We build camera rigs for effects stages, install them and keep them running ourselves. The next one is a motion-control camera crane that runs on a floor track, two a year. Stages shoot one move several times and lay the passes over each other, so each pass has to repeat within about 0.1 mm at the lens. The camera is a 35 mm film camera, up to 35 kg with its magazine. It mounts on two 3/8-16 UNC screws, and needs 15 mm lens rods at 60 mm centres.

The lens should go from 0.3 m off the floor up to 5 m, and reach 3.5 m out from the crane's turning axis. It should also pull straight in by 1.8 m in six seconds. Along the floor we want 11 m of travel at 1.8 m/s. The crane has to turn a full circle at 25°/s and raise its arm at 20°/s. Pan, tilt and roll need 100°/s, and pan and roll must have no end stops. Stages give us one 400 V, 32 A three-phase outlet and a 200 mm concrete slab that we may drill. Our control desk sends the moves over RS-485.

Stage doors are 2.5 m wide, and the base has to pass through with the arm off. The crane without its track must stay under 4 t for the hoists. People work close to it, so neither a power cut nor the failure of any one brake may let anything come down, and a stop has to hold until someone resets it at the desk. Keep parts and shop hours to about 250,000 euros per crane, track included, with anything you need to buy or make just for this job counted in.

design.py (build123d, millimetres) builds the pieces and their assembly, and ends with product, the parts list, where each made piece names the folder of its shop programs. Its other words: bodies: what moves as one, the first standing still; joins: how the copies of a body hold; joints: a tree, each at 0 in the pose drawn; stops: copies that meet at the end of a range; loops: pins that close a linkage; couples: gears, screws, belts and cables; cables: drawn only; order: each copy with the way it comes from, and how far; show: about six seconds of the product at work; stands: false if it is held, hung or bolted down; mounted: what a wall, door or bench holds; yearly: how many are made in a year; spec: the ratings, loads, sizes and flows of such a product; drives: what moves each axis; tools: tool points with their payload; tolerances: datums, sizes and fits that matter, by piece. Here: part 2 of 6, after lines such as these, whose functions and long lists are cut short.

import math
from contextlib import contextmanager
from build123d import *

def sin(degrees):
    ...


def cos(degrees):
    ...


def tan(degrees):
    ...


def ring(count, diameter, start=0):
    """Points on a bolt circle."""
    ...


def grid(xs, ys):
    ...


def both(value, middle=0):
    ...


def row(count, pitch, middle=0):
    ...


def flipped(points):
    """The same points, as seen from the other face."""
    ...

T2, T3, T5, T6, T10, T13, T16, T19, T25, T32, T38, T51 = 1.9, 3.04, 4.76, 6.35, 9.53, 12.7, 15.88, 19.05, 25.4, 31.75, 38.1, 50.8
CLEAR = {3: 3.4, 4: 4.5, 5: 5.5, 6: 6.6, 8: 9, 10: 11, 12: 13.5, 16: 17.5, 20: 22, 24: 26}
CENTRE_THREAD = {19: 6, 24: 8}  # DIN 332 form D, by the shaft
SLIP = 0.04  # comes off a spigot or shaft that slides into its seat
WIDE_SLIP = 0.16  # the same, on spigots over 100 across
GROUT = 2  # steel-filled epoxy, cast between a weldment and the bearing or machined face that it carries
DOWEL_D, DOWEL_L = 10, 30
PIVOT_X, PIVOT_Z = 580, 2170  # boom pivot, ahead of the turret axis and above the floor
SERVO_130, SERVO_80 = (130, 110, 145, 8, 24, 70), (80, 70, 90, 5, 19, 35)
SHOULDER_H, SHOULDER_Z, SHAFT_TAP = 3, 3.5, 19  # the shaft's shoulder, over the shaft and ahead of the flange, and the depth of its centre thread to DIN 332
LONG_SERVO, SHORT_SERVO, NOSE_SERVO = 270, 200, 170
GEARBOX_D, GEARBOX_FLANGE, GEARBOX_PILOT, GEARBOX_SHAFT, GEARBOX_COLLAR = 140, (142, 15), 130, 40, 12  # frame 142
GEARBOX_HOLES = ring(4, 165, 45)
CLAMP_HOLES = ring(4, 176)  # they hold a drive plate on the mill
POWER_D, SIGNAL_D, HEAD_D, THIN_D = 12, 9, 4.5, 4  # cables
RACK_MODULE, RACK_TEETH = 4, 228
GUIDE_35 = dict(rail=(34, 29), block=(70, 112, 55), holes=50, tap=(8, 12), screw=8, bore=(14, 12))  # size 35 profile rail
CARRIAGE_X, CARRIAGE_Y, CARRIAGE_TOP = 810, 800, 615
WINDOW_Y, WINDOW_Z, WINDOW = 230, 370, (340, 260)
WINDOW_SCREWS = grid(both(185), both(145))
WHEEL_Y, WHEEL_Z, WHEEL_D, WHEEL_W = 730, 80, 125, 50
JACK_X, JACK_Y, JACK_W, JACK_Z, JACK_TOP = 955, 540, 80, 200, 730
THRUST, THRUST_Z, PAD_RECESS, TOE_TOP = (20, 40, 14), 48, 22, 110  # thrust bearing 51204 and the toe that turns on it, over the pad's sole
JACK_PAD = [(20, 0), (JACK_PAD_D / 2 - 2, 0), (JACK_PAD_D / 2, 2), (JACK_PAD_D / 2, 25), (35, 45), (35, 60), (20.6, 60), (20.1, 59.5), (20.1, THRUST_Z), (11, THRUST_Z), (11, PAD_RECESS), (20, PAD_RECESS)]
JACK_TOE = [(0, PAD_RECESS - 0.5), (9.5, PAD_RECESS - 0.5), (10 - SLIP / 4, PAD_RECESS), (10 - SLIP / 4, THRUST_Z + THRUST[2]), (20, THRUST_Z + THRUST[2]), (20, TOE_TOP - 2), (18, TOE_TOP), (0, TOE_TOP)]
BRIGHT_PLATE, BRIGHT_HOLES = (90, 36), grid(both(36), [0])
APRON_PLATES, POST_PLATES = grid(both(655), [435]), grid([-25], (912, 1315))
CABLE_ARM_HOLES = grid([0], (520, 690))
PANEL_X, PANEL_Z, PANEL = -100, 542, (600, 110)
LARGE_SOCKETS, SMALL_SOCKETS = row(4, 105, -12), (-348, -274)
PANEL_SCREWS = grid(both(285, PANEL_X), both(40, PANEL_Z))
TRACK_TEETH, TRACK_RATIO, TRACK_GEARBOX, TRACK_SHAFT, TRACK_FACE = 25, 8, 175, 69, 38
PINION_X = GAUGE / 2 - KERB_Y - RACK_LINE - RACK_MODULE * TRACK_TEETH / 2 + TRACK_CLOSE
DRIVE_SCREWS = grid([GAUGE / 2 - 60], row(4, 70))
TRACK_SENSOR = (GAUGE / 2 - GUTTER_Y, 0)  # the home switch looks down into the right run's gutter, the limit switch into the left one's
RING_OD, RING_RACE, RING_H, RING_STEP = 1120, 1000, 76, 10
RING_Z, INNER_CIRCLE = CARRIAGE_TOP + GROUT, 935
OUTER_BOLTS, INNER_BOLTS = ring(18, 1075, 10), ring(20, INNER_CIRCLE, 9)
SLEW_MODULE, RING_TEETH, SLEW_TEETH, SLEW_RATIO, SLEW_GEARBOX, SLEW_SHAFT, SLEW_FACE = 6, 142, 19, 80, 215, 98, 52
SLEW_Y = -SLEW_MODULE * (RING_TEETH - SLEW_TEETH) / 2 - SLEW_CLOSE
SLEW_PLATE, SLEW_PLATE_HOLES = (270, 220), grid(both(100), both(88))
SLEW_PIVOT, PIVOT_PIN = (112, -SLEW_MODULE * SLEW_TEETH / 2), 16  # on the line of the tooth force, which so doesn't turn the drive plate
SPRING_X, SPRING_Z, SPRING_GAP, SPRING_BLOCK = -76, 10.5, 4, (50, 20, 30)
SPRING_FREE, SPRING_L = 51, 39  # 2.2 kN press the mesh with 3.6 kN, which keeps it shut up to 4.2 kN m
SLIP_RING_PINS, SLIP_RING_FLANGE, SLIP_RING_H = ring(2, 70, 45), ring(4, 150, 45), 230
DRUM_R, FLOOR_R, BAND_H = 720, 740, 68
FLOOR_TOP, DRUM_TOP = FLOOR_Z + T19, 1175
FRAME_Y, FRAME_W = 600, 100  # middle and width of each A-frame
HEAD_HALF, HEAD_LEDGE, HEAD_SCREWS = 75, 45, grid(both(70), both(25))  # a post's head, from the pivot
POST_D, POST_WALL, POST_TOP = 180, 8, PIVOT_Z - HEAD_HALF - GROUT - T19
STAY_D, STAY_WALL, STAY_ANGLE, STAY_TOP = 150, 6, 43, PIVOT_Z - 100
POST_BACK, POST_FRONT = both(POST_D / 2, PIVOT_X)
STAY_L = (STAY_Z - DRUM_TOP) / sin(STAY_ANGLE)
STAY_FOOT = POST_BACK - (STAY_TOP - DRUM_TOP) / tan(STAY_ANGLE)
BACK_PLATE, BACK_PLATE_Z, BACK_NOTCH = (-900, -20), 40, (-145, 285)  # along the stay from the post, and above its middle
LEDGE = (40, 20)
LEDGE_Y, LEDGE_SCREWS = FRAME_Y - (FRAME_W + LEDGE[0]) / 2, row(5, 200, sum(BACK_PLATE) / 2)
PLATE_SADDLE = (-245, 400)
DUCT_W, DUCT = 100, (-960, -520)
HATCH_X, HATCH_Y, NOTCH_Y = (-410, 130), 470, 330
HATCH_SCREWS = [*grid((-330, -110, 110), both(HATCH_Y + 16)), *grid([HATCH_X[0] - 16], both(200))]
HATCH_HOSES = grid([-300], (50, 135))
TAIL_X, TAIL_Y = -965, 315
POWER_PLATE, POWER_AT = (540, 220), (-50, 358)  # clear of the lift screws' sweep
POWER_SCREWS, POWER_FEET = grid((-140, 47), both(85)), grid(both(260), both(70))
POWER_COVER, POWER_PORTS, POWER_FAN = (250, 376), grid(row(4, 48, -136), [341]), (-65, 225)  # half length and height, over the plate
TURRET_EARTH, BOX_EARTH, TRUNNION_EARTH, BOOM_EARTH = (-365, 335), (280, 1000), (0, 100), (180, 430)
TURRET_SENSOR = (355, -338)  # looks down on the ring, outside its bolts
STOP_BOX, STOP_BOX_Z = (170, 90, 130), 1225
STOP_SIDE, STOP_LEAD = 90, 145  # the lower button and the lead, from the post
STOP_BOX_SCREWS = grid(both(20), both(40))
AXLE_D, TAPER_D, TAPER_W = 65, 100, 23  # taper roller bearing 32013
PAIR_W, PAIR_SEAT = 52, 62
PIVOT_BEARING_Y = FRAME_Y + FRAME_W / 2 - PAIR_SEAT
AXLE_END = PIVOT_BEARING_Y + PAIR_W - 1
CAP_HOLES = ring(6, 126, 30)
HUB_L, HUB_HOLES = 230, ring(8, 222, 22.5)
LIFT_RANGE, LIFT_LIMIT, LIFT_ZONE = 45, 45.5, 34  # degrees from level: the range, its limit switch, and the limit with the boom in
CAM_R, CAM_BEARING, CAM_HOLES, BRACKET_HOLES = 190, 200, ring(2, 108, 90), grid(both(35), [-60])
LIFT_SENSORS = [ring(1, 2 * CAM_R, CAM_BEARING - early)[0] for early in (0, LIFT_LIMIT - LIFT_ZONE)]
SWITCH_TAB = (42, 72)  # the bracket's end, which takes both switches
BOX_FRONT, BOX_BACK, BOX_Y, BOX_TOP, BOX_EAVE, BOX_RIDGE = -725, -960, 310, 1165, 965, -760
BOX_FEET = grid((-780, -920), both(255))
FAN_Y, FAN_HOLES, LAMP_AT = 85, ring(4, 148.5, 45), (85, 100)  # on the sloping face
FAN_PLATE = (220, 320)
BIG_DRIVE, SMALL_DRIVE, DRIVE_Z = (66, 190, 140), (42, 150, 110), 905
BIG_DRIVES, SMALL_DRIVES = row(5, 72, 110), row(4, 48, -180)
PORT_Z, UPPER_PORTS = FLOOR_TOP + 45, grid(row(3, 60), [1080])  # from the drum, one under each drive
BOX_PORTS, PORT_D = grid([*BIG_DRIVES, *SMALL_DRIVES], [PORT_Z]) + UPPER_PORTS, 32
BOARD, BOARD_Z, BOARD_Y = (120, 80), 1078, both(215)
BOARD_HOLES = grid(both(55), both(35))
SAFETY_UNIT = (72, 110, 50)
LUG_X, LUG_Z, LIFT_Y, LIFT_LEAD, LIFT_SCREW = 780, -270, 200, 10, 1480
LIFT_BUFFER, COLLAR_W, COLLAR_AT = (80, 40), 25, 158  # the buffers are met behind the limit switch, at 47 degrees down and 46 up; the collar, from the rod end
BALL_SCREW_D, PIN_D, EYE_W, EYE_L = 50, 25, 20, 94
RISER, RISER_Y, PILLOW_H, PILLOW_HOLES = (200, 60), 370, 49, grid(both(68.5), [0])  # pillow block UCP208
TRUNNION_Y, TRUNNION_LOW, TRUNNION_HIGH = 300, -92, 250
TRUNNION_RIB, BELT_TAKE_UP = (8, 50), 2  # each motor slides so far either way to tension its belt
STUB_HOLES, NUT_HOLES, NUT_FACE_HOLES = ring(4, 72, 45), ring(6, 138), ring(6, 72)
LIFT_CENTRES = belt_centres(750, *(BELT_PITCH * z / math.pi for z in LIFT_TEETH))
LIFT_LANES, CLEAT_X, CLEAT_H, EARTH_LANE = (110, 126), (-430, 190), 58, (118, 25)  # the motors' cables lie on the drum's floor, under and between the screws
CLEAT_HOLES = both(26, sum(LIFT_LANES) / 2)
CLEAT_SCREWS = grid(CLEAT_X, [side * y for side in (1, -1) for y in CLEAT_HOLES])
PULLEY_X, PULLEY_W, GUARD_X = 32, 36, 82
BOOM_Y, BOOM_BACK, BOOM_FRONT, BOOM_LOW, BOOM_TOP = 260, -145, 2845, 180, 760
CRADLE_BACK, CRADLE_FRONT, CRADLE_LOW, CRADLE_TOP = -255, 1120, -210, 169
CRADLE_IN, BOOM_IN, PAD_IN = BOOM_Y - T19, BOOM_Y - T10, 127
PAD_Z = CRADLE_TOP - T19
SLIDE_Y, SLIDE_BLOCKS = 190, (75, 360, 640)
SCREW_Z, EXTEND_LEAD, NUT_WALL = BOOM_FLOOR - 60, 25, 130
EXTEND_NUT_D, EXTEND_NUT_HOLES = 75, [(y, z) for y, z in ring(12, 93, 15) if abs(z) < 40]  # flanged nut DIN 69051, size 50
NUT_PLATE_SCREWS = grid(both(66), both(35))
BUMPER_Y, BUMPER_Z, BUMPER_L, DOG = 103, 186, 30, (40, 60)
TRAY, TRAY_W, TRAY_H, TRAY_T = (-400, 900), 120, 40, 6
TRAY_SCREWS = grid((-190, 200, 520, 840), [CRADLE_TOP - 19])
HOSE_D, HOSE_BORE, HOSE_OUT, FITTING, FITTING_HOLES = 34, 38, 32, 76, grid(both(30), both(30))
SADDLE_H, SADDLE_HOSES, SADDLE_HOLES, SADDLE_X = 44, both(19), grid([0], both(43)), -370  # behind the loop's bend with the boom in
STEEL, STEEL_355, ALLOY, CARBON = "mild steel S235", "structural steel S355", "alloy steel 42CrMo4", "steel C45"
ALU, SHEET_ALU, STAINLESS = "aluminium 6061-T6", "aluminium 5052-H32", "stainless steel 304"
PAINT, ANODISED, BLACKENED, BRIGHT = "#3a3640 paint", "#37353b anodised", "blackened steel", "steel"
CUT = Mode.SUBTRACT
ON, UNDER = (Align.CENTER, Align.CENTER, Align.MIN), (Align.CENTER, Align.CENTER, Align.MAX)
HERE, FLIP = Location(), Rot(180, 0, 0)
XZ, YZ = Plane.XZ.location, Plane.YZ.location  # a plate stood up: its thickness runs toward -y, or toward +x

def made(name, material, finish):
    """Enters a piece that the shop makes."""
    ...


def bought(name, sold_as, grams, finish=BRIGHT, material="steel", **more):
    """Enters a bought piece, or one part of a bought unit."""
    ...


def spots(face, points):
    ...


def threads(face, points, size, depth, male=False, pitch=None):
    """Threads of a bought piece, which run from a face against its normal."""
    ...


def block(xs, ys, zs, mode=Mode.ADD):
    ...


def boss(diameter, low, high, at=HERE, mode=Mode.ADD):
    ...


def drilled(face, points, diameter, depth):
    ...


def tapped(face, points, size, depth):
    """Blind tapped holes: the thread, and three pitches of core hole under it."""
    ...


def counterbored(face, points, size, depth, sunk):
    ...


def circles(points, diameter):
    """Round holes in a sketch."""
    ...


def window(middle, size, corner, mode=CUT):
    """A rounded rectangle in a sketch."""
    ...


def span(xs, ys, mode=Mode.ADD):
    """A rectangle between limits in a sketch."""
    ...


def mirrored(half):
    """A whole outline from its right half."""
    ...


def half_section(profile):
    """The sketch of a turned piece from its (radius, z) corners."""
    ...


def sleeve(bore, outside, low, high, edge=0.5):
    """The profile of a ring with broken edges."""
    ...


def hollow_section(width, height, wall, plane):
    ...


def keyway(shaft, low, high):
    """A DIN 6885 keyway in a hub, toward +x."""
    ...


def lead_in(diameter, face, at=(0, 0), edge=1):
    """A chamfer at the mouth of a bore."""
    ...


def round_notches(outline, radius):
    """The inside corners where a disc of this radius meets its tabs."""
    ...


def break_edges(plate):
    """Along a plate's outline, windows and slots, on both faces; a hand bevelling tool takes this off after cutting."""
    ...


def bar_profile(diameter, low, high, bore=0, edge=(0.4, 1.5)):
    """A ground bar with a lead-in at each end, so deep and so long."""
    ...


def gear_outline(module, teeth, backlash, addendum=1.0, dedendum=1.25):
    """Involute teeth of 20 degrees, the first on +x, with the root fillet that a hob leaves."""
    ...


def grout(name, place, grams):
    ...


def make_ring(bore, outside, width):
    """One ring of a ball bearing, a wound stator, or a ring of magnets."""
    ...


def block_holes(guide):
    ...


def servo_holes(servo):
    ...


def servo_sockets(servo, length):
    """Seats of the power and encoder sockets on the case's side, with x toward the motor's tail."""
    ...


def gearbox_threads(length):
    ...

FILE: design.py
@made("Window cover", SHEET_ALU, PAINT)
def make_window_cover():
    with BuildPart() as cover:
        with BuildSketch():
            RectangleRounded(WINDOW[0] + 60, WINDOW[1] + 60, 15)
            circles(WINDOW_SCREWS, CLEAR[6])
            with GridLocations(0, 30, 1, 6):
                SlotOverall(240, 8, mode=CUT)
        extrude(amount=T3)
        break_edges(cover)
    return cover.part


@bought("Transport wheel", "polyurethane wheel 125 x 50, bore 20", 2100, "#9c5a50 plastic")
def make_transport_wheel():
    rim = WHEEL_D / 2
    with BuildPart() as wheel:
        revolve(half_section([(10.1, 0), (18, 0), (18, 12), (45, 12), (45, 5), (rim - 5, 5), (rim, 10), (rim, WHEEL_W), (rim - 5, WHEEL_W + 5),
                              (45, WHEEL_W + 5), (45, WHEEL_W - 2), (18, WHEEL_W - 2), (18, WHEEL_W + 5), (10.1, WHEEL_W + 5)]), Axis.Z)
    return wheel.part


@made("Jack arm", STEEL, PAINT)
def make_jack_arm():
    post = JACK_X - JACK_W / 2
    with BuildPart() as arm:
        with BuildSketch():
            Polygon((CARRIAGE_X, 170), (post, JACK_Z + 30), (post, CARRIAGE_TOP - 20), (CARRIAGE_X, CARRIAGE_TOP - 20), align=None)
        extrude(amount=T19)
    return arm.part


@made("Jack post", STEEL, PAINT)
def make_jack_post():
    with BuildPart() as post:
        extrude(hollow_section(JACK_W, JACK_W, 6, Plane.XY), JACK_TOP - JACK_Z)
        drilled(Pos(0, -JACK_W / 2, -JACK_Z) * XZ, CABLE_ARM_HOLES, 6, 6)
    return post.part


@made("Jack nut", STEEL, PAINT)
def make_jack_nut():
    with BuildPart() as nut:
        with BuildSketch():
            RectangleRounded(JACK_W, JACK_W, 12)
            Circle(12, mode=CUT)
        extrude(amount=T19)
    return nut.part


@made("Jack cap", STEEL, PAINT)
def make_jack_cap():
    with BuildPart() as cap:
        with BuildSketch():
            RectangleRounded(JACK_W, JACK_W, 12)
            Circle(CLEAR[24] / 2, mode=CUT)
        extrude(amount=T13)
    return cap.part


@made("Jack pad", STEEL, PAINT)
def make_jack_pad():
    with BuildPart() as pad:
        revolve(half_section(JACK_PAD), Axis.Z)
    return pad.part


@made("Jack toe", CARBON, BLACKENED)
def make_jack_toe():
    with BuildPart() as toe:
        revolve(half_section(JACK_TOE), Axis.Z)
        tapped(Pos(0, 0, TOE_TOP), [(0, 0)], 24, 31)
        tapped(Pos(0, 0, JACK_TOE[0][1]) * FLIP, [(0, 0)], 8, 20)
    return toe.part


bought("Thrust bearing", "thrust ball bearing 51204, 20 x 40 x 14", 80)


def make_threaded_rod(size, length):
    with BuildPart() as rod:
        boss(size, -length, 0)
    return rod.part


@made("Cable arm", STEEL, PAINT)
def make_cable_arm():
    """Holds the trailing supply cable clear of the rail."""
    with BuildPart() as arm:
        with BuildSketch():
            Polygon((25, 490), (25, 895), (-205, 895), (-205, 925), (-230, 925), (-230, 860), (-20, 490), align=None)
            Polygon((-22, 540), (-22, 860), (-203, 860), align=None, mode=CUT)
            circles(CABLE_ARM_HOLES, CLEAR[6])
        extrude(amount=T6)
    return arm.part


@made("Connector panel", ALU, ANODISED)
def make_connector_panel():
    with BuildPart() as panel:
        with BuildSketch():
            window((PANEL_X, PANEL_Z), PANEL, 6, Mode.ADD)
            circles(grid([*LARGE_SOCKETS, *SMALL_SOCKETS], [PANEL_Z]), 24)
            circles(PANEL_SCREWS, CLEAR[6])
        extrude(amount=T6)
    return panel.part


def key_pegs(size, code):
    """The main key, and the coding key that lets no other plug in."""
    return [ring(1, size - 22, angle)[0] for angle in (90, code)]


def make_socket(size, code):
    """A keyed round socket, screwed into its panel by an M24 x 1.5 shank."""
    with BuildPart() as socket:
        boss(24, -T6, 0)
        with BuildSketch():
            RegularPolygon(size / 2 + 2, 6, major_radius=False)
        extrude(amount=5)
        boss(size - 10, 5, 24)
        drilled(Pos(0, 0, 24), key_pegs(size, code), 6.4, 14)
    return socket.part


def make_plug(size, code):
    """The angled plug with its coupling ring; the cable leaves toward -y."""
    with BuildPart() as plug:
        boss(size, 8, 36)
        boss(size - 12, 36, 85)
        boss(size / 2, 0, size * 0.9, Pos(0, 0, 62) * XZ)
        boss(size - 10, 8, 24, mode=CUT)
        for peg in key_pegs(size, code):
            boss(6, 11, 24, Pos(*peg))
    return plug.part


# From the left: the track's encoder, its motor, the mains and the stop loop
LARGE_PLUG, SMALL_PLUG = 64, 40
CONNECTORS = {"Feedback": (LARGE_PLUG, 170), "Motor": (LARGE_PLUG, 220), "Large": (LARGE_PLUG, 290), "Stop": (LARGE_PLUG, 340), "Small": (SMALL_PLUG, 200)}
for (name, (size, code)), rating in zip(CONNECTORS.items(), ("19 poles 60 V 5 A, code W", "8 poles 600 V 40 A, code X", "5 poles 600 V 40 A, code Y", "12 poles 60 V 5 A, code Z", "60 V 5 A")):
    bought(f"{name} socket", f"round panel socket, {rating}", 2 * size, "aluminium", "aluminium",
           threads=threads(HERE, [(0, 0)], 24, T6, male=True, pitch=1.5) + threads(Pos(0, 0, 24), [(0, 0)], size - 10, 16, male=True, pitch=1.5))
    bought(f"{name} plug", f"round angled plug, {rating}", 4 * size, "aluminium", "aluminium", threads=threads(Pos(0, 0, 24), [(0, 0)], size - 10, 16, pitch=1.5))


@bought("Supply inlet", "panel inlet 400 V 32 A, 5 poles, with spring lid", 260, "grey plastic", "PA6", threads=threads(HERE, [(0, 0)], 24, T13, male=True, pitch=1.5))
def make_supply_inlet():
    with BuildPart() as inlet:
        boss(24, -T13, 0)
        boss(64, 0, 50)
        boss(72, 50, 58)
    return inlet.part


@made("Track drive plate", STEEL, PAINT)
def make_track_drive_plate():
    with BuildPart() as plate:
        with BuildSketch():
            window((PINION_X + 35, 0), (270, 280), 20, Mode.ADD)
            circles([(PINION_X, 0)], GEARBOX_PILOT)
            circles([(PINION_X + x, y) for x, y in GEARBOX_HOLES], CLEAR[10])
            circles(DRIVE_SCREWS, 12)
            circles([(PINION_X + x, y) for x, y in CLAMP_HOLES], CLEAR[6])
            circles([TRACK_SENSOR], CLEAR[16])
        extrude(amount=T19)
    return plate.part


def pinion_blank(module, teeth, reach, face, bore=GEARBOX_SHAFT, hub=64):
    """A pinion's profile, from its gearbox's output face."""
    tip, a = module * (teeth + 2) / 2, bore / 2
    return [(a + 1, GEARBOX_COLLAR), (hub / 2, GEARBOX_COLLAR), (hub / 2, reach - face), (tip, reach - face), (tip, reach), (a + 1, reach), (a, reach - 1), (a, GEARBOX_COLLAR + 1)]


TRACK_PINION = pinion_blank(RACK_MODULE, TRACK_TEETH, TRACK_SHAFT, TRACK_FACE)
SLEW_PINION = pinion_blank(SLEW_MODULE, SLEW_TEETH, SLEW_SHAFT, SLEW_FACE)
BACKLASH = 0.1


def make_pinion(blank, module, teeth, bore):
    low, high = min(z for _, z in blank), max(z for _, z in blank)
    with BuildPart() as pinion:
        revolve(half_section(blank), Axis.Z)
        extrude(gear_outline(module, teeth, BACKLASH), high, dir=(0, 0, 1), mode=Mode.INTERSECT)
        keyway(bore, low, high)
    return pinion.part


@made("Track pinion", ALLOY, BRIGHT)
def make_track_pinion():
    return make_pinion(TRACK_PINION, RACK_MODULE, TRACK_TEETH, GEARBOX_SHAFT)


END_WASHER = sleeve(CLEAR[12], 56, 0, 6)


@made("End washer", CARBON, BLACKENED)
def make_end_washer():
    with BuildPart() as washer:
        revolve(half_section(END_WASHER), Axis.Z)
    return washer.part


SERVOS = {"Long servo": ("brushless servo 130 frame, 14 N m, 3000 rpm (4000 at most), 9 A, with 24 N m brake and multi-turn encoder", 14500, SERVO_130, LONG_SERVO),
          "Short servo": ("brushless servo 130 frame, 7 N m, 3000 rpm (4000 at most), 5 A, with 16 N m brake and multi-turn encoder", 9000, SERVO_130, SHORT_SERVO),
          "Nose servo": ("brushless servo 80 frame, 1 kW, 3.2 N m, 3000 rpm, 230 V 5 A, with 5 N m brake and multi-turn encoder", 4200, SERVO_80, NOSE_SERVO)}
for name, (sold_as, grams, servo, length) in SERVOS.items():
    bought(name, sold_as, 0.75 * grams, "black paint", "aluminium", threads=[thread for seat in servo_sockets(servo, length) for thread in threads(seat, [(0, 0)], 16, 8, pitch=1.5)])
    bought(f"{name} rotor", sold_as, 0.25 * grams, threads=threads(Pos(0, 0, servo[5]), [(0, 0)], CENTRE_THREAD[servo[4]], SHAFT_TAP))
for name, ratio, length, reach, grams in (("Track", TRACK_RATIO, TRACK_GEARBOX, TRACK_SHAFT, 17000), ("Slew", SLEW_RATIO, SLEW_GEARBOX, SLEW_SHAFT, 22000)):
    sold_as = f"planetary gearbox frame 142, {ratio}:1"
    bought(f"{name} gearbox", sold_as, 0.65 * grams, BLACKENED, threads=gearbox_threads(length))
    bought(f"{name} gearbox output", sold_as, 0.3 * grams, threads=threads(Pos(0, 0, reach - 1), [(0, 0)], 12, 28))
    bought(f"{name} gearbox input", sold_as, 0.05 * grams)


# ============================================================ slewing ring and turret

SLEWING_RING = "crossed-roller slewing ring 1120, sealed, internal teeth module 6"


@bought("Slewing ring outer", SLEWING_RING, 92000, BLACKENED, threads=threads(Pos(0, 0, RING_H), OUTER_BOLTS, 16, 32))
def make_slewing_ring_outer():
    race, edge = RING_RACE / 2 + 0.05, RING_OD / 2
    with BuildPart() as part:
        revolve(half_section([(race, RING_STEP), (edge, RING_STEP), (edge, RING_H), (race, RING_H), (race, 52), (race + 12, 40), (race, 28)]), Axis.Z)
        drilled(Pos(0, 0, RING_H), OUTER_BOLTS, 16, 32)
    return part.part


@bought("Slewing ring inner", SLEWING_RING, 112000, BLACKENED)
def make_slewing_ring_inner():
    race, top = RING_RACE / 2, RING_H - RING_STEP
    with BuildPart() as part:
        revolve(half_section([(400, 0), (race, 0), (race, 28), (race + 12, 40), (race, 52), (race, top), (400, top)]), Axis.Z)
        extrude(gear_outline(SLEW_MODULE, RING_TEETH, -BACKLASH, 1.25, 0.9), top, dir=(0, 0, 1), mode=CUT)
        counterbored(Pos(0, 0, top), INNER_BOLTS, 16, top, 17)
        drilled(Pos(0, 0, top), [(0, math.hypot(*TURRET_SENSOR))], 16, 5)  # home mark
    return part.part


def make_ring_grout(bore, outside, bolts):
    """Cast against the slewing ring while this stands free of strain, so that the bolts don't warp it."""
    with BuildPart() as seat:
        with BuildSketch():
            Circle(outside / 2)
            Circle(bore / 2, mode=CUT)
            circles(bolts, CLEAR[16])
        extrude(amount=GROUT)
    return seat.part


RING_SEAT = SLEW_MODULE * (RING_TEETH + 4)
grout("Lower ring grout", "the slewing ring's inner ring", 600), grout("Upper ring grout", "the slewing ring's outer ring", 650)


def power_screws():
    return [(POWER_AT[0] + x, POWER_AT[1] + y) for x, y in POWER_SCREWS]


def slew_plate_screws():
    return [(x, SLEW_Y + y) for x, y in SLEW_PLATE_HOLES]


@made("Turret floor", STEEL, PAINT)
def make_turret_floor():
    with BuildPart() as floor:
        with BuildSketch() as outline:
            Circle(FLOOR_R)
            window((PIVOT_X - 60, 0), (POST_D + 160, 2 * FRAME_Y + FRAME_W + 40), 20, Mode.ADD)
            window((TAIL_X + 200, 0), (400, 2 * TAIL_Y), 10, Mode.ADD)
            round_notches(outline, FLOOR_R)
            Circle(62, mode=CUT)
            circles([(0, SLEW_Y)], 188)
            circles(OUTER_BOLTS, CLEAR[16])
            circles(ring(1, INNER_CIRCLE, 225), PORT_D)  # the turret is turned to bring this over each inner bolt
            circles([(SLEW_PIVOT[0], SLEW_Y + SLEW_PIVOT[1])], PIVOT_PIN)
            circles([*slew_plate_screws(), TURRET_SENSOR], 12)
            circles([*SLIP_RING_FLANGE, *BOX_FEET, *power_screws()], 8)
            circles([*CLEAT_SCREWS, TURRET_EARTH], 6)
        extrude(amount=T19)
        break_edges(floor)
    return floor.part


def make_half_round(radius, thickness, height):
    with BuildPart() as part:
        with BuildSketch(Plane.XZ):
            span((radius - thickness, radius), (0, height))
        revolve(axis=Axis.Z, revolution_arc=180)
    return part.part


SHELL_H = DRUM_TOP - T13 - FLOOR_TOP


@made("Front shell", STEEL, PAINT)
def make_front_shell():
    return make_half_round(DRUM_R, T10, SHELL_H)


@made("Rear shell", STEEL, PAINT)
def make_rear_shell():
    with BuildPart() as shell:
        add(make_half_round(DRUM_R, T10, SHELL_H))
        for y, z in BOX_PORTS:
            drilled(Rot(0, 0, 90 - math.degrees(math.asin(y / (DRUM_R - T10 / 2)))) * Pos(DRUM_R, 0, z - FLOOR_TOP) * YZ, [(0, 0)], 25, 2 * T10)
    return shell.part


@made("Ring band", STEEL, PAINT)
def make_ring_band():
    return make_half_round(FLOOR_R, T5, BAND_H)


@made("Turret deck", STEEL, PAINT)
def make_turret_deck():
    inside, outside = both(FRAME_W / 2, FRAME_Y)
    with BuildPart() as deck:
        with BuildSketch() as outline:
            Circle(DRUM_R)
            span((POST_BACK, POST_FRONT + 25), both(inside))
            span((250, POST_BACK), both(outside))
            span((STAY_FOOT - 12, -250), both(outside + 12))
            window(((HATCH_X[0] + 400) / 2, 0), (400 - HATCH_X[0], 2 * HATCH_Y), 60)
            span((300, 2 * DRUM_R), both(NOTCH_Y), CUT)
            round_notches(outline, DRUM_R)
            circles(HATCH_SCREWS, 6)
        extrude(amount=T13)
        break_edges(deck)
    return deck.part


@made("Hatch", SHEET_ALU, PAINT)
def make_hatch():
    with BuildPart() as hatch:
        with BuildSketch():
            window((sum(HATCH_X) / 2 - 15, 0), (HATCH_X[1] - HATCH_X[0] + 30, 2 * HATCH_Y + 60), 40, Mode.ADD)
            circles(HATCH_SCREWS, CLEAR[6])
            circles(HATCH_HOSES, HOSE_BORE)
            circles([(x + a, y + b) for x, y in HATCH_HOSES for a, b in FITTING_HOLES], 5)
            with Locations((POWER_AT[0] - 60, POWER_AT[1] - 20)), GridLocations(0, 28, 1, 8):
                SlotOverall(280, 8, mode=CUT)
        extrude(amount=T5)
    return hatch.part


@made("Post", STEEL_355, PAINT)
def make_post():
    with BuildPart() as post:
        extrude(hollow_section(POST_D, FRAME_W, POST_WALL, Plane.XY), POST_TOP - FLOOR_TOP)
        drilled(Pos(POST_D / 2, 0, STOP_BOX_Z - FLOOR_TOP) * YZ, STOP_BOX_SCREWS, 6, POST_WALL)
        drilled(Pos(0, FRAME_W / 2, -FLOOR_TOP) * Rot(-90, 0, 0), [(x + a, b - z) for x, z in POST_PLATES for a, b in BRIGHT_HOLES], 4, POST_WALL)
    return post.part


def make_post_layer(thickness, holes):
    with BuildPart() as layer:
        with BuildSketch():
            RectangleRounded(POST_D, FRAME_W, 2 * POST_WALL)
            circles(HEAD_SCREWS, holes)
        extrude(amount=thickness)
    return layer.part


@made("Post cap", STEEL_355, PAINT)
def make_post_cap():
    return make_post_layer(T19, 16)


@grout("Post grout", "a pivot bearing's housing", 60)
def make_post_grout():
    return make_post_layer(GROUT, CLEAR[16])


@made("Stay", STEEL_355, PAINT)
def make_stay():
    """Along -x from the post, mitred for the post and for the deck."""
    with BuildPart() as stay:
        extrude(hollow_section(FRAME_W, STAY_D, STAY_WALL, Plane.YZ.offset(STAY_D)), -STAY_L - 2 * STAY_D)
        split(bisect_by=Plane((0, 0, 0), z_dir=(-cos(STAY_ANGLE), 0, sin(STAY_ANGLE))))
        split(bisect_by=Plane((-STAY_L, 0, 0), z_dir=(sin(STAY_ANGLE), 0, cos(STAY_ANGLE))))
    return stay.part


@made("Gusset", STEEL, PAINT)
def make_gusset():
    top, knee, toe = 1545, 255, -105
    with BuildPart() as gusset:
        with BuildSketch():
            Polygon((toe, DRUM_TOP), (POST_BACK, DRUM_TOP), (POST_BACK, top), (knee, top), (toe, DRUM_TOP + 35), align=None)
            Polygon((60, DRUM_TOP + 85), (POST_BACK - 30, DRUM_TOP + 85), (POST_BACK - 30, top - 45), (knee + 25, top - 45), (60, DRUM_TOP + 120), align=None, mode=CUT)
        extrude(amount=T13)
    return gusset.part


@made("Back plate", STEEL, PAINT)
def make_back_plate():
    with BuildPart() as plate:
        with BuildSketch():
            span(BACK_PLATE, both(FRAME_Y - FRAME_W / 2 - 1))
            span((BACK_NOTCH[0], 0), both(BACK_NOTCH[1]), CUT)
            circles(grid(LEDGE_SCREWS, both(LEDGE_Y)), CLEAR[8])
            circles([(PLATE_SADDLE[0] + x, PLATE_SADDLE[1] + y) for x, y in SADDLE_HOLES], 6)
        extrude(amount=T6)
    return plate.part


@made("Ledge", STEEL, PAINT)
def make_ledge():
    with BuildPart() as ledge:
        block(BACK_PLATE, both(LEDGE[0] / 2), (0, LEDGE[1]))
        drilled(Pos(0, 0, LEDGE[1]), grid(LEDGE_SCREWS, [0]), 8, LEDGE[1])
    return ledge.part


@made("Loom duct", STEEL, PAINT)
def make_loom_duct():
    with BuildPart() as duct:
        extrude(hollow_section(DUCT_W - 20, DUCT_W, 3, Plane.YZ), DUCT[1] - DUCT[0])
    return duct.part


@made("Post head", STEEL_355, PAINT)
def make_post_head():
    """About the pivot, with z outward; both heads take their line from the axle, and are then grouted and bolted."""
    with BuildPart() as head:
        with BuildSketch() as outline:
            Polygon(*mirrored([(POST_D / 2, -HEAD_HALF), (POST_D / 2, HEAD_LEDGE), (TAPER_D / 2, HEAD_LEDGE), (TAPER_D / 2, HEAD_HALF)]), align=None)
            fillet([v for v in outline.vertices() if abs(v.X) < POST_D / 2 - 1 and v.Y < HEAD_HALF - 1], 8)
        extrude(amount=FRAME_W)
        revolve(half_section([(0, 0), (44, 0), (44, FRAME_W - PAIR_SEAT), (TAPER_D / 2, FRAME_W - PAIR_SEAT), (TAPER_D / 2, FRAME_W - 1), (TAPER_D / 2 + 1, FRAME_W), (0, FRAME_W)]), Axis.Z, mode=CUT)
        tapped(Pos(0, 0, FRAME_W), CAP_HOLES, 6, 18)
        tapped(FLIP, flipped(BRACKET_HOLES), 6, 14)
        drilled(Pos(0, HEAD_LEDGE, FRAME_W / 2) * Rot(-90, 0, 0), HEAD_SCREWS, CLEAR[16], HEAD_LEDGE + HEAD_HALF)
    return head.part


@made("Switch bracket", STEEL, PAINT)
def make_switch_bracket():
    """About the pivot, on the right post's head"""
    with BuildPart() as bracket:
        with BuildSketch():
            span((-CAM_R, 50), (-HEAD_HALF, -45))
            window((-CAM_R + 8, -46), SWITCH_TAB, 6, Mode.ADD)
            circles(BRACKET_HOLES, CLEAR[6])
            circles(LIFT_SENSORS, 12)
        extrude(amount=T6)
    return bracket.part


@made("Lift cam", STEEL, PAINT)
def make_lift_cam():
    """Turns with the cradle; each switch is closed only while it sees this sector"""
    with BuildPart() as cam:
        with BuildSketch():
            Polygon((0, 0), *[ring(1, 4 * CAM_R, angle)[0] for angle in both(LIFT_LIMIT, CAM_BEARING)], align=None)
            Circle(CAM_R + 12, mode=Mode.INTERSECT)
            Circle(68)
            Circle(41, mode=CUT)
            circles(CAM_HOLES, CLEAR[6])
        extrude(amount=T5)
    return cam.part


@made("Riser", STEEL, PAINT)
def make_riser():
    with BuildPart() as riser:
        Box(RISER[0], RISER[1], RISER[1], align=ON)
        tapped(Pos(0, 0, RISER[1]), PILLOW_HOLES, 16, 28)
    return riser.part


@made("Slew drive plate", STEEL, PAINT)
def make_slew_drive_plate():
    """Swings on a dowel under four bushes, and a spring draws its pinion into the ring; it is drawn fixed"""
    with BuildPart() as plate:
        with BuildSketch():
            RectangleRounded(*SLEW_PLATE, 20)
            Circle(GEARBOX_PILOT / 2, mode=CUT)
            circles(CLAMP_HOLES, CLEAR[6])
            circles(SLEW_PLATE_HOLES, 22)
            circles([SLEW_PIVOT], PIVOT_PIN)
        extrude(amount=T19)
        drilled(FLIP, GEARBOX_HOLES, CLEAR[10], T19)
        tapped(Pos(0, -SLEW_PLATE[1] / 2) * XZ, [(SPRING_X, SPRING_Z)], 10, 18)
    return plate.part


BUSH_TOP, BUSH_ROOM = T19 + 6, 0.15  # the drive plate swings in this room under the bushes' flanges
PLATE_BUSH = [(CLEAR[12] / 2, 0), (9, 0), (9.5, 0.5), (9.5, T19 + BUSH_ROOM), (17, T19 + BUSH_ROOM), (17, BUSH_TOP), (CLEAR[12] / 2, BUSH_TOP)]


@made("Plate bush", CARBON, BLACKENED)
def make_plate_bush():
    return make_turned(PLATE_BUSH)


@made("Spring block", STEEL, PAINT)
def make_spring_block():
    with BuildPart() as seat:
        Box(*SPRING_BLOCK, align=ON)
        drilled(Pos(0, -SPRING_BLOCK[1] / 2) * XZ, [(0, SPRING_Z)], CLEAR[10], SPRING_BLOCK[1])
    return seat.part


@bought("Slew spring", f"die spring ISO 10243, 20 x {SPRING_FREE} free, 181 N/mm", 60, "yellow paint", "spring steel")
def make_slew_spring():
    return make_ring(10.2, 19.6, SPRING_L)


@made("Slew pinion", ALLOY, BRIGHT)
def make_slew_pinion():
    return make_pinion(SLEW_PINION, SLEW_MODULE, SLEW_TEETH, GEARBOX_SHAFT)


MAIN_SLIP_RING = "slip ring, 8 ways 400 V 40 A and 24 signal ways"


@bought("Main slip ring", MAIN_SLIP_RING, 5200, "aluminium", "aluminium")
def make_main_slip_ring():
    with BuildPart() as case:
        boss(175, 0, 8)
        boss(120, 8, SLIP_RING_H)
        boss(90.2, 0, SLIP_RING_H - 20, mode=CUT)
        drilled(Pos(0, 0, 8), SLIP_RING_FLANGE, CLEAR[8], 8)
    return case.part


@bought("Main slip ring rotor", MAIN_SLIP_RING, 2800, "brass", "brass")
def make_main_slip_ring_rotor():
    """Runs in its own bearings, and is kept from turning by two pins in the deck."""
    with BuildPart() as rotor:
        boss(90, CARRIAGE_TOP - FLOOR_TOP, SLIP_RING_H - 20.1)
        drilled(Pos(0, 0, CARRIAGE_TOP - FLOOR_TOP) * FLIP, flipped(SLIP_RING_PINS), DOWEL_D + 0.1, 16)
    return rotor.part


# ============================================================ supply, amplifier box and stop button

# Units on the power plate: sold as, grams, finish, size, middle; each has a tab for an M5 screw at both ends
POWER_UNITS = {"Mains filter": ("mains filter with breaker, 400 V 32 A", 2400, "aluminium", (60, 150, 110), (-208, 0)),
               "Contactor": ("safety contactor 400 V 40 A, coil 24 V, with mirror contact", 900, "grey plastic", (55, 100, 115), (-140, 0)),
               "Branch breakers": ("circuit breakers 230 V, 16 A and 6 A, in one case", 400, "grey plastic", (54, 90, 75), (-75, 0)),
               "Logic supply": ("power supply 24 V 20 A", 1500, "aluminium", (55, 125, 125), (-10, 0)),
               "Fuse unit": ("electronic fuses 24 V, four ways: 12, 6, 2 and 2 A", 200, "grey plastic", (40, 90, 75), (47, 0)),
               "Bus supply": ("servo bus supply 400 V to 560 V DC, 20 kW, with brake chopper", 9500, "dark grey paint", (100, 170, 260), (128, 0)),
               "Braking resistor": ("braking resistor 33 ohm 1 kW, in a cage", 2600, "aluminium", (50, 170, 200), (213, 0))}
for name, (sold_as, grams, finish, *_) in POWER_UNITS.items():
    bought(name, sold_as, grams, finish, "aluminium")
bought("Large drive", "servo drive 560 V, 12 A, 30 A peak, with second encoder input, brake output and safe torque off", 2300, "#59626e paint", "aluminium")
bought("Small drive", "servo drive 230 V, 5 A, 15 A peak, with built-in 60 W braking resistor, SSI and home inputs, brake output and safe torque off", 1000, "#59626e paint", "aluminium")
bought("Safety controller", "safety controller 24 V, PL e, 16 inputs, monitored reset and contactor feedback, instant and delayed outputs", 350, "yellow plastic", "PC")


def tab_holes(length, middle=(0, 0)):
    return grid([middle[0]], both(length / 2 + 9, middle[1]))


def make_panel_unit(width, length, height):
    """A cased unit with two screw tabs, cooling slots and a terminal strip."""
    with BuildPart() as case:
        Box(width, length, height - 10, align=ON)
        block(both(width / 2 - 8), both(length / 2 - 10), (height - 10, height))
        block(both(12), both(length / 2 + 17), (0, 3))
        drilled(Pos(0, 0, 3), tab_holes(length), CLEAR[5], 3)
        with Locations(*[(x, 0, z) for x in both(width / 2) for z in row(4, height / 6, height / 2)]):
            Box(3, 0.7 * length, 5, mode=CUT)
    return case.part


@made("Power plate", ALU, "aluminium")
def make_power_plate():
    with BuildPart() as plate:
        with BuildSketch():
            RectangleRounded(*POWER_PLATE, 10)
            circles(POWER_SCREWS, CLEAR[8])
            circles([hole for *_, size, middle in POWER_UNITS.values() for hole in tab_holes(size[1], middle)], 5)
            circles(POWER_FEET, 5)
        extrude(amount=T10)
    return plate.part


def fan_slots(middle):
    """The guard over a 120 fan and its screw holes, in a sketch."""
    for radius in (54, 40, 26):
        with Locations(middle), PolarLocations(0, 4):
            SlotArc(Edge.make_circle(radius, start_angle=14, end_angle=76), 8, mode=CUT)
    circles([(middle[0] + x, middle[1] + y) for x, y in FAN_HOLES], CLEAR[4])


def power_wall():
    """The outline that the cover lies on."""
    with BuildSketch() as wall:
        span(both(POWER_COVER[0] - T2), (0, POWER_COVER[1] - T2))
        fillet(wall.vertices().group_by(Axis.Y)[-1], 5)
    return wall.sketch


@made("Port wall", ALU, "aluminium")
def make_port_wall():
    with BuildPart() as wall:
        with BuildSketch():
            add(power_wall())
            circles(POWER_PORTS, PORT_D)
            with Locations((165, 200)), GridLocations(0, 18, 1, 14):
                SlotOverall(130, 6, mode=CUT)
        extrude(amount=T5)
    return wall.part


@made("Fan wall", ALU, "aluminium")
def make_fan_wall():
    with BuildPart() as wall:
        with BuildSketch():
            add(power_wall())
            fan_slots(POWER_FAN)
        extrude(amount=T5)
    return wall.part


def hat_section(half, foot, base, crown, plane):
    """A sheet 2 thick, from its feet on the height base round to its crown, which may lie above or below."""
    way = math.copysign(T2, crown - base)
    with BuildSketch(plane) as section:
        span(both(half), (base, crown))
        span(both(foot), (base, base + way))
        span(both(half - T2), (base, crown - way), CUT)
        for radius, heights in ((3 + T2, (crown, base)), (3, (crown - way, base + way))):
            fillet([v for v in section.vertices() if abs(v.X) < half + 1 and min(abs(v.Y - z) for z in heights) < 0.01], radius)
    return section.sketch

@made("Power cover", SHEET_ALU, "aluminium")
def make_power_cover():
    """Shuts in all that is live or hot; its top has no opening"""
    with BuildPart() as cover:
        extrude(hat_section(POWER_COVER[0], POWER_PLATE[0] / 2, 0, POWER_COVER[1], Plane.XZ), POWER_PLATE[1] / 2, both=True)
        drilled(Pos(0, 0, T2), POWER_FEET, CLEAR[5], T2)
    return cover.part


# The box's sides are drawn in the turret's x and z; its sheets wrap round them
BOX_BEND = 6
ON_FRONT = Pos(BOX_FRONT, 0, 0) * YZ
ON_BACK = Pos(BOX_BACK, 0, 0) * Rot(0, 0, 180) * YZ
ON_SLOPE = Pos((BOX_RIDGE + BOX_BACK) / 2, 0, (BOX_TOP + BOX_EAVE) / 2) * Rot(0, 0, 180) * Rot(0, 45, 0)
ON_FAN = Pos(0, FAN_Y) * ON_SLOPE
BOX_EDGES = both(BOX_Y - T13 / 2)
BOX_SCREWS = [(ON_FRONT, grid(BOX_EDGES, (770, 1110))), (ON_BACK, grid(BOX_EDGES, (760, 920))), (ON_SLOPE, grid(both(100), BOX_EDGES))]
BOX_FLOOR = FLOOR_TOP + T3


def drive_holes():
    safety = [(along - BOARD_Y[1], BOARD_Z) for _, along in tab_holes(SAFETY_UNIT[1])]
    return [hole for ys, size in ((BIG_DRIVES, BIG_DRIVE), (SMALL_DRIVES, SMALL_DRIVE)) for y in ys for hole in tab_holes(size[1], (y, DRIVE_Z))] + safety


def board_holes():
    return [(a - BOARD_Y[0], BOARD_Z + b) for a, b in BOARD_HOLES]


def folded_strip(corners, thickness, radius):
    """The section of a sheet whose outer face runs through the corners, with its metal to the left."""
    with BuildSketch(Plane.XZ) as strip:
        with BuildLine():
            FilletPolyline(*corners, radius=radius + thickness)
            offset(amount=thickness, side=Side.LEFT)
        make_face()
    return strip.sketch


@made("Box side", ALU, PAINT)
def make_box_side():
    front, back, top, inset = BOX_FRONT - T5, BOX_BACK + T3, BOX_TOP - T3, T3 * tan(22.5)
    with BuildPart() as side:
        with BuildSketch(Plane.XY) as outline:
            Polygon((back, BOX_FLOOR), (front, BOX_FLOOR), (front, top), (BOX_RIDGE + inset, top), (back, BOX_EAVE - inset), align=None)
            fillet(outline.vertices(), BOX_BEND + 2)
            with Locations(((front + back) / 2, 830)), GridLocations(0, 26, 1, 6):
                SlotOverall(140, 11, mode=CUT)
        extrude(amount=T13)
        lie = (Pos(0, BOX_Y) * XZ).inverse()
        for (face, holes), wall in zip(BOX_SCREWS, (T5, T3, T3)):
            for at in spots(face, holes):
                if at.position.Y > 0:
                    tapped(lie * at * Pos(0, 0, -wall), [(0, 0)], 5, 14)
    return side.part


@made("Box panel", ALU, PAINT)
def make_box_panel():
    """The wall toward the drum, which carries the drives and boards."""
    with BuildPart() as panel:
        with BuildSketch():
            span(both(BOX_Y), (BOX_FLOOR, BOX_TOP - T3))
            circles(BOX_SCREWS[0][1], CLEAR[5])
            circles(BOX_PORTS, PORT_D)
            circles(drive_holes(), 5)
            circles(board_holes(), 3)
            circles([(-BOX_EARTH[0], BOX_EARTH[1])], 6)
        extrude(amount=T5)
    return panel.part


@made("Box floor", ALU, PAINT)
def make_box_floor():
    with BuildPart() as floor:
        with BuildSketch():
            span((BOX_BACK + T3, BOX_FRONT), both(BOX_Y))
            circles(BOX_FEET, CLEAR[8])
        extrude(amount=T3)
    return floor.part


@made("Box lid", SHEET_ALU, PAINT)
def make_box_lid():
    with BuildPart() as lid:
        extrude(folded_strip([(BOX_FRONT, BOX_TOP), (BOX_RIDGE, BOX_TOP), (BOX_BACK, BOX_EAVE), (BOX_BACK, FLOOR_TOP + 1)], T3, BOX_BEND), BOX_Y, both=True)
        for face, holes in BOX_SCREWS[1:]:
            drilled(face, holes, CLEAR[5], T3)
        drilled(ON_FAN, [(0, 0)], 116, T3)
        drilled(ON_FAN, FAN_HOLES, CLEAR[4], T3)
        drilled(ON_FAN, [LAMP_AT], 26, T3)
    return lid.part


@made("Fan plate", ALU, "aluminium")
def make_fan_plate():
    with BuildPart() as plate:
        with BuildSketch():
            RectangleRounded(*FAN_PLATE, 8)
            fan_slots((0, 0))
            circles([LAMP_AT], 24)
        extrude(amount=T5)
        break_edges(plate)
    return plate.part


@bought("Fan", "fan 120 x 38, 24 V 6 W", 300, "black plastic", "PBT-GF30", threads=threads(HERE, FAN_HOLES, 4, 14))
def make_fan():
    with BuildPart() as fan:
        with BuildSketch():
            RectangleRounded(120, 120, 6)
            Circle(57, mode=CUT)
            Circle(22)
            with PolarLocations(39, 7):
                Rectangle(40, 12)
        extrude(amount=-38)
        drilled(HERE, FAN_HOLES, 4, 14)
    return fan.part


@bought("Warning lamp", "signal lamp M24 x 1.5, 24 V 2 W", 70, "#f0762e plastic", "PC", threads=threads(HERE, [(0, 0)], 24, T5, male=True, pitch=1.5))
def make_warning_lamp():
    with BuildPart() as lamp:
        boss(48, 0, 45)
        fillet(lamp.edges().sort_by(Axis.Z)[-1], 18)
        boss(24, -22, 0)
    return lamp.part


def make_spacer(length):
    """A hexagon spacer with an M3 stud and an M3 hole."""
    with BuildPart() as spacer:
        with BuildSketch():
            RegularPolygon(2.75, 6, major_radius=False)
        extrude(amount=length)
        boss(3, -4.5, 0)
        drilled(Pos(0, 0, length), [(0, 0)], 3, 7)
    return spacer.part


SPACER = 10.4
bought("Board spacer", "hexagon spacer M3, male and female", 2, "brass", "brass",
       threads=threads(HERE, [(0, 0)], 3, 4.5, male=True) + threads(Pos(0, 0, SPACER), [(0, 0)], 3, 7))


@made("Controller board", "FR4", "green plastic")
def make_controller_board():
    with BuildPart() as board:
        with BuildSketch():
            Rectangle(*BOARD)
            circles(BOARD_HOLES, 3.2)
        extrude(amount=1.6)
    return board.part


@bought("Stop box", "die-cast control station for two stop buttons", 900, "black paint", "aluminium",
        threads=threads(Pos(0, 0, STOP_BOX[0]), [(0, 0)], 24, 12, pitch=1.5) + threads(Pos(0, -STOP_BOX[2] / 2, STOP_SIDE) * XZ, [(0, 0)], 24, 12, pitch=1.5))
def make_stop_box():
    """Stands on its foot at z = 0; y is up on the post."""
    length, width, height = STOP_BOX
    with BuildPart() as case:
        with BuildSketch(Plane.XY.offset(30)):
            RectangleRounded(width, height, 14)
        extrude(amount=length - 30)
        chamfer(case.faces().sort_by(Axis.Z)[-1].edges(), 8)
        block(both(28), both(50), (0, 6))
        block(both(11), both(50), (6, 30))
        drilled(Pos(0, 0, length), STOP_BOX_SCREWS, 12, length - 6)
        drilled(Pos(0, 0, 6), STOP_BOX_SCREWS, CLEAR[6], 6)
        block(both(13), both(height / 2 - 12), (42, length - 12), CUT)
        drilled(Pos(0, 0, length), [(0, 0)], 24, 12)
        drilled(Pos(0, -height / 2, STOP_SIDE) * XZ, [(0, 0)], 24, 12)
        drilled(Pos(0, -height / 2, STOP_LEAD) * XZ, [(0, 0)], 8.2, 12)
    return case.part


@bought("Stop button", "emergency stop button M24 x 1.5, two break contacts, 24 V 2 A", 80, "#e0263a plastic", "PC", threads=threads(HERE, [(0, 0)], 24, 12, male=True, pitch=1.5))
def make_stop_button():
    with BuildPart() as button:
        revolve(half_section([(0, -36), (12, -36), (12, 0), (16, 0), (16, 12), (11, 14), (11, 26), (30, 30), (30, 42), (20, 50), (0, 52)]), Axis.Z)
    return button.part


# ============================================================ pivot and cradle

TAPER_PAIR, TAPER_SINGLE = "matched pair of taper roller bearings 32013, sealed", "taper roller bearing 32013, sealed"
bought("Pivot cup", TAPER_PAIR, 700), bought("Pivot cone", TAPER_PAIR, 850), bought("Nose cup", TAPER_SINGLE, 300), bought("Nose cone", TAPER_SINGLE, 380)


PIVOT_AXLE = bar_profile(AXLE_D, -AXLE_END, AXLE_END)


@made("Pivot axle", ALLOY, BRIGHT)
def make_pivot_axle():
    with BuildPart() as axle:
        revolve(half_section(PIVOT_AXLE), Axis.Z)
        for end in (Pos(0, 0, AXLE_END), FLIP * Pos(0, 0, AXLE_END)):
            tapped(end, [(0, 0)], 16, 36)
    return axle.part


PIVOT_SPACER = sleeve(AXLE_D + 0.4, 78, 0, PIVOT_BEARING_Y - BOOM_Y - HUB_L)
AXLE_WASHER = sleeve(CLEAR[16], 78, 0, 10)
PIVOT_CAP = [(0, 26), (44, 26), (44, PAIR_W - PAIR_SEAT), (49, PAIR_W - PAIR_SEAT), (49.95, PAIR_W - PAIR_SEAT + 1), (49.95, 0), (74, 0), (74, 10), (52, 10), (52, 26), (46, 32), (0, 32)]
HUB = [(41, -10), (59, -10), (60 - WIDE_SLIP / 2, -9), (60 - WIDE_SLIP / 2, 0), (128, 0), (128, 22), (98, 22), (98, 60), (70, HUB_L - 45), (70, HUB_L - 2), (68, HUB_L),
       (AXLE_D / 2 + 1, HUB_L), (AXLE_D / 2 + 0.02, HUB_L - 1), (AXLE_D / 2 + 0.02, HUB_L - 117), (40, HUB_L - 125), (40, -9)]


def make_turned(profile, holes=(), size=None):
    """A turned piece with one circle of clearance holes."""
    with BuildPart() as part:
        revolve(half_section(profile), Axis.Z)
        if holes:
            heights = [z for _, z in profile]
            drilled(Pos(0, 0, max(heights)), holes, CLEAR[size], max(heights) - min(heights))
    return part.part


@made("Pivot spacer", CARBON, BLACKENED)
def make_pivot_spacer():
    return make_turned(PIVOT_SPACER)


@made("Axle washer", CARBON, BLACKENED)
def make_axle_washer():
    return make_turned(AXLE_WASHER)


@made("Pivot cap", ALU, ANODISED)
def make_pivot_cap():
    return make_turned(PIVOT_CAP, CAP_HOLES, 6)


@made("Cradle hub", ALU, ANODISED)
def make_cradle_hub():
    with BuildPart() as hub:
        add(make_turned(HUB, HUB_HOLES, 12))
        tapped(Pos(0, 0, HUB_L), CAM_HOLES, 6, 14)
    return hub.part


@made("Cradle side", ALU, PAINT)
def make_cradle_side():
    with BuildPart() as side:
        with BuildSketch():
            span((CRADLE_BACK, CRADLE_FRONT), (CRADLE_LOW, CRADLE_TOP))
            Circle(60, mode=CUT)
            circles(HUB_HOLES, 12)
            circles(TRAY_SCREWS, 6)
        extrude(amount=T19)
    return side.part


@made("Cradle floor", ALU, PAINT)
def make_cradle_floor():
    with BuildPart() as floor:
        with BuildSketch():
            span((CRADLE_BACK, CRADLE_FRONT), both(CRADLE_IN))
            for x, length in ((-60, 240), (450, 480)):
                window((x, 0), (length, 260), 60)  # hand holes
            circles([(x, side + y) for side in both(SLIDE_Y) for x, y in slide_screws()], 22)  # for the key
        extrude(amount=T19)
    return floor.part


def cradle_wall(notch):
    """A cross wall that carries the pads, and is notched for the extend screw."""
    with BuildSketch() as wall:
        Polygon(*mirrored([(CRADLE_IN, CRADLE_LOW + T19), (CRADLE_IN, PAD_Z), *notch]), align=None)
    return wall.sketch


@made("Cradle wall", ALU, PAINT)
def make_cradle_wall():
    with BuildPart() as wall:
        extrude(cradle_wall([(PAD_IN, PAD_Z), (85, 70)]), T19)
    return wall.part


@made("Cradle front", ALU, PAINT)
def make_cradle_front():
    with BuildPart() as wall:
        with BuildSketch():
            span(both(CRADLE_IN), (CRADLE_LOW + T19, 30))
        extrude(amount=T19)
    return wall.part


@made("Nut wall", ALU, PAINT)
def make_nut_wall():
    with BuildPart() as wall:
        with BuildSketch():
            add(cradle_wall([(PAD_IN - 2, PAD_Z), (PAD_IN - 2, BUMPER_Z + 24)]))
            with Locations((0, SCREW_Z + 40)):
                SlotCenterToCenter(80, EXTEND_NUT_D + 5, rotation=90, mode=CUT)
            circles([(y, SCREW_Z + z) for y, z in NUT_PLATE_SCREWS], 10)
            circles(grid(both(BUMPER_Y), [BUMPER_Z]), 8)
            circles([(0, -70)], 150)
        extrude(amount=T19)
    return wall.part


@made("Nut plate", STEEL, PAINT)
def make_nut_plate():
    """Takes its place from the screw, and is then tightened on the nut wall"""
    with BuildPart() as plate:
        with BuildSketch():
            RectangleRounded(160, 108, 8)
            Circle(EXTEND_NUT_D / 2, mode=CUT)
            circles(EXTEND_NUT_HOLES, 10)
            circles(NUT_PLATE_SCREWS, CLEAR[10])
        extrude(amount=T19)
        lead_in(EXTEND_NUT_D, Pos(0, 0, T19))
    return plate.part


def slide_screws():
    return [(along + x, y) for along in SLIDE_BLOCKS for x, y in block_holes(GUIDE_35)]


@made("Cradle pad", ALU, PAINT)
def make_cradle_pad():
    """About its rail, with +y outward."""
    with BuildPart() as pad:
        with BuildSketch():
            span((CRADLE_BACK, LUG_X + T19 / 2), (PAD_IN - SLIDE_Y, CRADLE_IN - SLIDE_Y))
            circles(slide_screws(), CLEAR[8])
        extrude(amount=T19)
    return pad.part


@made("Lift lug", ALU, PAINT)
def make_lift_lug():
    reach = CRADLE_LOW - LUG_Z
    with BuildPart() as lug:
        with BuildSketch():
            Polygon(*mirrored([(16, -38), (38, -16), (80, reach)]), align=None)
            Circle(PIN_D / 2, mode=CUT)
        extrude(amount=T19)
    return lug.part


@made("Loop tray", ALU, PAINT)
def make_loop_tray():
    """An angle that carries the lower legs of the extend loop; it lies upside down, with its corner on the x axis."""
    with BuildPart() as tray:
        with BuildSketch(Plane.YZ.offset(-TRAY[1])):
            Polygon((0, 0), (TRAY_W, 0), (TRAY_W, TRAY_T), (TRAY_T, TRAY_T), (TRAY_T, TRAY_H), (0, TRAY_H), align=None)
        extrude(amount=TRAY[1] - TRAY[0])
        drilled(XZ, [(-x, CRADLE_TOP - z) for x, z in TRAY_SCREWS], CLEAR[6], TRAY_T)
        drilled(Pos(-SADDLE_X, TRAY_W / 2, TRAY_T), SADDLE_HOLES, 6, TRAY_T)
    return tray.part


def make_fitting(angled):
    """A flanged end for the hose: straight, or with its mouth toward +x."""
    with BuildPart() as fitting:
        with BuildSketch():
            RectangleRounded(FITTING, FITTING, 8)
            circles(FITTING_HOLES, CLEAR[5])
        extrude(amount=5)
        boss(HOSE_BORE + 10, 0, HOSE_OUT + 26 * angled)
        fillet(fitting.edges().sort_by(Axis.Z)[-1], 3)
        if angled:
            boss(HOSE_D + 6, 0, 60, Pos(0, 0, HOSE_OUT) * YZ)
            boss(HOSE_D + 0.2, 0, 60, Pos(0, 0, HOSE_OUT) * YZ, CUT)
        boss(HOSE_BORE, 0, HOSE_OUT + 19, mode=CUT)
    return fitting.part


bought("Hose fitting", "flanged conduit fitting for 34 hose", 90, "aluminium", "aluminium")
bought("Hose elbow", "flanged conduit elbow for 34 hose", 180, "aluminium", "aluminium")


@bought("Hose saddle", "twin hose clamp 34, polypropylene", 40, "black plastic", "PP")
def make_hose_saddle():
    with BuildPart() as saddle:
        block(both(15), both(50), (0, SADDLE_H))
        for y in SADDLE_HOSES:
            boss(HOSE_D + 0.2, -15, 15, Pos(0, y, HOSE_D / 2 + 3) * YZ, CUT)
        drilled(Pos(0, 0, SADDLE_H), SADDLE_HOLES, CLEAR[6], SADDLE_H)
    return saddle.part


@bought("Cable cleat", "cable clamp for 12, 9 and 4, polypropylene", 40, "black plastic", "PP")
def make_cable_cleat():
    """Drawn about the drum's middle line; the cables run along x."""
    with BuildPart() as cleat:
        block(both(15), both(34, sum(LIFT_LANES) / 2), (0, CLEAT_H))
        for y, diameter in zip(LIFT_LANES, (POWER_D, SIGNAL_D)):
            boss(diameter + 0.1, -15, 15, Pos(0, y, PORT_Z - FLOOR_TOP) * YZ, CUT)
        boss(THIN_D + 0.1, -15, 15, Pos(0, *EARTH_LANE) * YZ, CUT)
        drilled(Pos(0, 0, CLEAT_H), grid([0], CLEAT_HOLES), CLEAR[6], CLEAT_H)
    return cleat.part


@bought("Bumper", "rubber buffer 40 x 30, M8 stud", 70, "black rubber", "rubber", threads=threads(HERE, [(0, 0)], 8, 16, male=True))
def make_bumper():
    with BuildPart() as bumper:
        boss(40, 0, BUMPER_L)
        boss(8, -16, 0)
    return bumper.part


# ============================================================ lift drive; the trunnion plate's z is along the screws, its y toward the motors


def lift_centres(points, motor=False):
    return [(y + a, LIFT_CENTRES * motor + b) for y in both(LIFT_Y) for a, b in points]


def guard_faces():
    return [Pos(0, edge, 0) * Rot(-90 * way, 0, 0) for edge, way in ((TRUNNION_HIGH, 1), (TRUNNION_LOW, -1))]


@made("Trunnion plate", STEEL_355, PAINT)
def make_trunnion_plate():
    with BuildPart() as plate:
        with BuildSketch():
            span(both(TRUNNION_Y), (TRUNNION_LOW, TRUNNION_HIGH))
            circles(lift_centres([(0, 0)]), 120)
            circles(lift_centres([(0, 0)], True), SERVO_130[1] + 2 * BELT_TAKE_UP)
            circles(lift_centres(servo_holes(SERVO_130), True), CLEAR[8] + BELT_TAKE_UP)
            circles(lift_centres(NUT_HOLES), 8)
            circles([TRUNNION_EARTH], 6)
        extrude(amount=T19)
        for face in guard_faces():
            tapped(Pos(0, 0, T19 / 2) * face, grid(both(80), [0]), 6, 14)
    return plate.part


@made("Trunnion rib", STEEL_355, PAINT)
def make_trunnion_rib():
    with BuildPart() as rib:
        Box(2 * TRUNNION_Y, *TRUNNION_RIB, align=UNDER)
    return rib.part


@made("Trunnion ear", STEEL_355, PAINT)
def make_trunnion_ear():
    with BuildPart() as ear:
        with BuildSketch():
            Polygon((-60, TRUNNION_LOW + 30), (-30, TRUNNION_LOW), (30, TRUNNION_LOW), (60, TRUNNION_LOW + 30), (60, 60), (20, TRUNNION_HIGH), (-20, TRUNNION_HIGH), (-60, 60), align=None)
            Circle(PIN_D / 2, mode=CUT)
            circles(STUB_HOLES, 10)
        extrude(amount=T19)
    return ear.part


STUB_SHOULDER = RISER_Y - 24.5 - TRUNNION_Y - T19
STUB = [(0, -14), (PIN_D / 2 - 1, -14), (PIN_D / 2 - 0.02, -13), (PIN_D / 2 - 0.02, 0), (47, 0), (47, 12), (25, 12), (25, STUB_SHOULDER),
        (20 - SLIP / 4, STUB_SHOULDER), (20 - SLIP / 4, STUB_SHOULDER + 51), (19, STUB_SHOULDER + 52), (0, STUB_SHOULDER + 52)]


@made("Trunnion stub", ALLOY, BLACKENED)
def make_trunnion_stub():
    return make_turned(STUB, STUB_HOLES, 10)


PILLOW_BLOCK = "pillow block bearing UCP208, sealed"


@bought("Pillow block", PILLOW_BLOCK, 1500, "#8d8fa0 paint", "cast iron")
def make_pillow_block():
    """About its bore, which runs along z; its foot is toward -y."""
    with BuildPart() as housing:
        block(both(92), (-PILLOW_H, 18 - PILLOW_H), both(27))
        boss(98, -18, 18)
        block(both(45), (-PILLOW_H, 0), both(18))
        revolve(half_section([(0, -28), (27.05, -28), (27.05, -8), (31.05, 0), (27.05, 8), (27.05, 28), (0, 28)]), Axis.Z, mode=CUT)
        drilled(Pos(0, 18 - PILLOW_H) * Rot(-90, 0, 0), PILLOW_HOLES, 17, 18)
    return housing.part


@bought("Pillow block ring", PILLOW_BLOCK, 400)
def make_pillow_block_ring():
    return make_turned([(20, -24.5), (27, -24.5), (27, -8), (31, 0), (27, 8), (27, 24.5), (20, 24.5)])


LIFT_SET = "ground ball screw 50 x 10 with preloaded rotating nut on paired angular-contact bearings"
NUT_FACE = PULLEY_X - T19 / 2  # from the trunnion plate's front


@bought("Lift screw", LIFT_SET, 22000, "chrome",
        threads=threads(Pos(0, 0, 36), [(0, 0)], 24, 36, male=True, pitch=2) + threads(Pos(0, 0, -LIFT_SCREW) * FLIP, [(0, 0)], 16, 36))
def make_lift_screw():
    with BuildPart() as screw:
        boss(BALL_SCREW_D, -LIFT_SCREW, 0)
        boss(24, 0, 36)
        drilled(Pos(0, 0, -LIFT_SCREW) * FLIP, [(0, 0)], 16, 36)
    return screw.part


@bought("Lift buffer", "polyurethane ring buffer 80 x 50 x 40, 90 Shore A, 30 kN", 150, "black rubber", "rubber")
def make_lift_buffer():
    """Stretched onto the screw."""
    return make_ring(BALL_SCREW_D - 1.5, *LIFT_BUFFER)


@bought("Stop collar", "heavy clamp collar 50 x 82 x 25 with its two screws, 30 kN", 640, "chrome")
def make_stop_collar():
    """Grips the plain shank above the screw's thread."""
    with BuildPart() as collar:
        add(make_ring(BALL_SCREW_D, 82, COLLAR_W))
        block((0, 41), both(1), (0, COLLAR_W), CUT)
    return collar.part


@bought("Lift nut housing", LIFT_SET, 3600)
def make_lift_nut_housing():
    return make_turned([(45.05, -80), (60 - WIDE_SLIP / 2, -80), (60 - WIDE_SLIP / 2, 0), (78, 0), (78, 12), (45.05, 12), (45.05, -10), (50.05, -16), (50.05, -54), (45.05, -60)], NUT_HOLES, 8)
